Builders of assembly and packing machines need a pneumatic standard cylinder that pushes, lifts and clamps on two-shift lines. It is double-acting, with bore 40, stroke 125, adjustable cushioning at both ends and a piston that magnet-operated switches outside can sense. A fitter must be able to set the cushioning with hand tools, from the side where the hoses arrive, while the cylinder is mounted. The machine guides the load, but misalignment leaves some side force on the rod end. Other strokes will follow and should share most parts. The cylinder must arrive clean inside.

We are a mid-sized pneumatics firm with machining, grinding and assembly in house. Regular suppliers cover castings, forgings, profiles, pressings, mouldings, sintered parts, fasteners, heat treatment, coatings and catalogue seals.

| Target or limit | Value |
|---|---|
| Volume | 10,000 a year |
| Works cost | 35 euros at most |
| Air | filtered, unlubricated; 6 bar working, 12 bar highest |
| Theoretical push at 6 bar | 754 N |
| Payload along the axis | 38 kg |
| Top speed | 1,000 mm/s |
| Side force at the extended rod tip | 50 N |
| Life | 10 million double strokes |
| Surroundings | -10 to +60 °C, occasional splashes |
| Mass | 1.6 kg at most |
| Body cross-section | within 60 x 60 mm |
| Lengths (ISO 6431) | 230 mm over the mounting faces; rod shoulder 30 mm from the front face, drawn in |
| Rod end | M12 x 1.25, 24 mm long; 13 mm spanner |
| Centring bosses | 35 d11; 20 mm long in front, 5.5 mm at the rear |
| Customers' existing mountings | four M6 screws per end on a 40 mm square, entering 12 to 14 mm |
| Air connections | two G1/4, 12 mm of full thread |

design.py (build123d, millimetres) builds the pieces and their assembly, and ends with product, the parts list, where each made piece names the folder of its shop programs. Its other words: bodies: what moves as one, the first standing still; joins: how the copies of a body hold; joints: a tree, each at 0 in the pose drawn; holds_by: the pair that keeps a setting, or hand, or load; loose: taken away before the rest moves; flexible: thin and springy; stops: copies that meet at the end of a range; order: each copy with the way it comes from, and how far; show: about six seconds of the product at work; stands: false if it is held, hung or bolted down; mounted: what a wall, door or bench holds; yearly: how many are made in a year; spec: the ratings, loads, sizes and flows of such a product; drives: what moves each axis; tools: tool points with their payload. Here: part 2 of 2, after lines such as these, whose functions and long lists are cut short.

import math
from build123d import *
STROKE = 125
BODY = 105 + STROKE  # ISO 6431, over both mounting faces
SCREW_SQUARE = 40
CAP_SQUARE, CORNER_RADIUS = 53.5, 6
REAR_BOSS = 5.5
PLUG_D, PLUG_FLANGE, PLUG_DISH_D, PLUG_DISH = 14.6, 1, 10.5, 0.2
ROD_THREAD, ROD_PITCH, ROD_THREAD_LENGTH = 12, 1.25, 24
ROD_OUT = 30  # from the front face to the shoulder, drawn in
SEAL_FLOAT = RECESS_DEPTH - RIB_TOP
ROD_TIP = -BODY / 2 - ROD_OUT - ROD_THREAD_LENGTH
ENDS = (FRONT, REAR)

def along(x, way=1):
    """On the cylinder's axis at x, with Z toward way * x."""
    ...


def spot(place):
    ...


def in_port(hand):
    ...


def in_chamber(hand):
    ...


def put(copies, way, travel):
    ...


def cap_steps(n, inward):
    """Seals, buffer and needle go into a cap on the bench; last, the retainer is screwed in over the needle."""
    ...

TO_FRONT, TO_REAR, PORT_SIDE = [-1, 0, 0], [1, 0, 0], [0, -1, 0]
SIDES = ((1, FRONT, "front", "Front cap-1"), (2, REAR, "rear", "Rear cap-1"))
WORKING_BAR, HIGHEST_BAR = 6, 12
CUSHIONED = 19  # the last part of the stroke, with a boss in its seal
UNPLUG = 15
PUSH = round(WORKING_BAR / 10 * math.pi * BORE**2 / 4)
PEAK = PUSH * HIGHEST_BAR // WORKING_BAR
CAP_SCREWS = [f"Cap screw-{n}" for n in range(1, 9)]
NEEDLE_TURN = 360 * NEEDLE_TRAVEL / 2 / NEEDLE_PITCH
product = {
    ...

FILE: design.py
    "order": [
        {"put": ["Barrel-1"]},
        {"group": "piston", "steps": [{"put": ["Piston-1"]}, put("Piston O-ring-1", TO_FRONT, 8), put("Guide ring-1", TO_FRONT, 20),
                                      put("Piston seal-1", TO_FRONT, 12), put("Piston seal-2", TO_REAR, 20)]},
        {"group": "rod", "steps": [{"put": ["Piston rod-1"]}, put("Cushion sleeve-1", TO_REAR, 85), put("@piston", TO_REAR, 55), put("Magnet O-ring-1", TO_REAR, 32),
                                   put("Ring magnet-1", TO_REAR, 30), put("Magnet washer-1", TO_REAR, 25), put("Coupling-1", TO_REAR, 22)]},
        put("@rod", TO_REAR, 270),
        {"group": "front end", "steps": [{"put": ["Front cap-1"]}, put("Rod bush-1", TO_REAR, 50), put("Rod seal-1", TO_FRONT, 15), *cap_steps(1, TO_REAR)]},
        put("@front end", TO_FRONT, 100),
        put(CAP_SCREWS[:4], TO_FRONT, 45),
        {"group": "rear end", "steps": [{"put": ["Rear cap-1"]}, *cap_steps(2, TO_FRONT)]},
        put("@rear end", TO_REAR, 40),
        put(CAP_SCREWS[4:], TO_REAR, 45),
        put(["Port plug-1", "Port plug-2"], PORT_SIDE, 10),
    ],
    "show": [
        {"move": {"front unplug": UNPLUG, "rear unplug": UNPLUG}, "seconds": 0.6},
        {"move": {"front cushion": -180, "rear cushion": -180}, "seconds": 0.8},
        {"move": {"rod.slide": STROKE - CUSHIONED, "rear check": SEAL_FLOAT}, "seconds": 1.2},
        {"move": {"rod.slide": STROKE, "rear check": 0}, "seconds": 1},
        {"move": {"rod.slide": CUSHIONED, "front check": SEAL_FLOAT}, "seconds": 1.2},
        {"move": {"rod.slide": 0, "front check": 0}, "seconds": 1},
    ],
    "spec": {
        "size": [BODY + ROD_OUT + ROD_THREAD_LENGTH + REAR_BOSS, CAP_SQUARE + PLUG_FLANGE, CAP_SQUARE],
        "grams": 1400,
        "work": [{"drive": "rod.slide", "by": "fluid", "out": "rod.slide", "travel": STROKE, "newtons": PUSH // 2, "rated": PUSH}],
        "loads": [{"in": "Barrel-1", "bar": HIGHEST_BAR}, {"on": "Piston rod-1", "newtons": PEAK, "way": TO_REAR, "at": spot(along(ROD_TIP))},
                  *[{"joint": f"{side} cushion", "newton_metres": 0.5} for n, end, side, cap_copy in SIDES]],
        "flows": [
            # Each port feeds its chamber
            *[{"of": "air", "bar": HIGHEST_BAR, "in": in_port(end), "out": in_chamber(end), "open": {"rod.slide": STROKE / 2}, "bore": 5} for end in ENDS],
            # With the boss in its seal, the trapped air leaves past the needle only
            *[{"of": "air", "bar": HIGHEST_BAR, "in": in_chamber(end), "out": in_port(end),
               "open": {"rod.slide": (STROKE - end * (STROKE - CUSHIONED)) / 2, f"{side} cushion": NEEDLE_TURN},
               "shut": {"rod.slide": (STROKE - end * (STROKE - CUSHIONED)) / 2, f"{side} cushion": -NEEDLE_TURN}} for n, end, side, cap_copy in SIDES],
        ],
        "mates": [["Front cap-1", "G1/4"], ["Rear cap-1", "G1/4"], ["Piston rod-1", "M12x1.25"], ["Cap screw-1", "M6"],
                  ["Front cap-1", f"holes {SCREW_SQUARE}"], ["Rear cap-1", f"holes {SCREW_SQUARE}"]],
    },
}
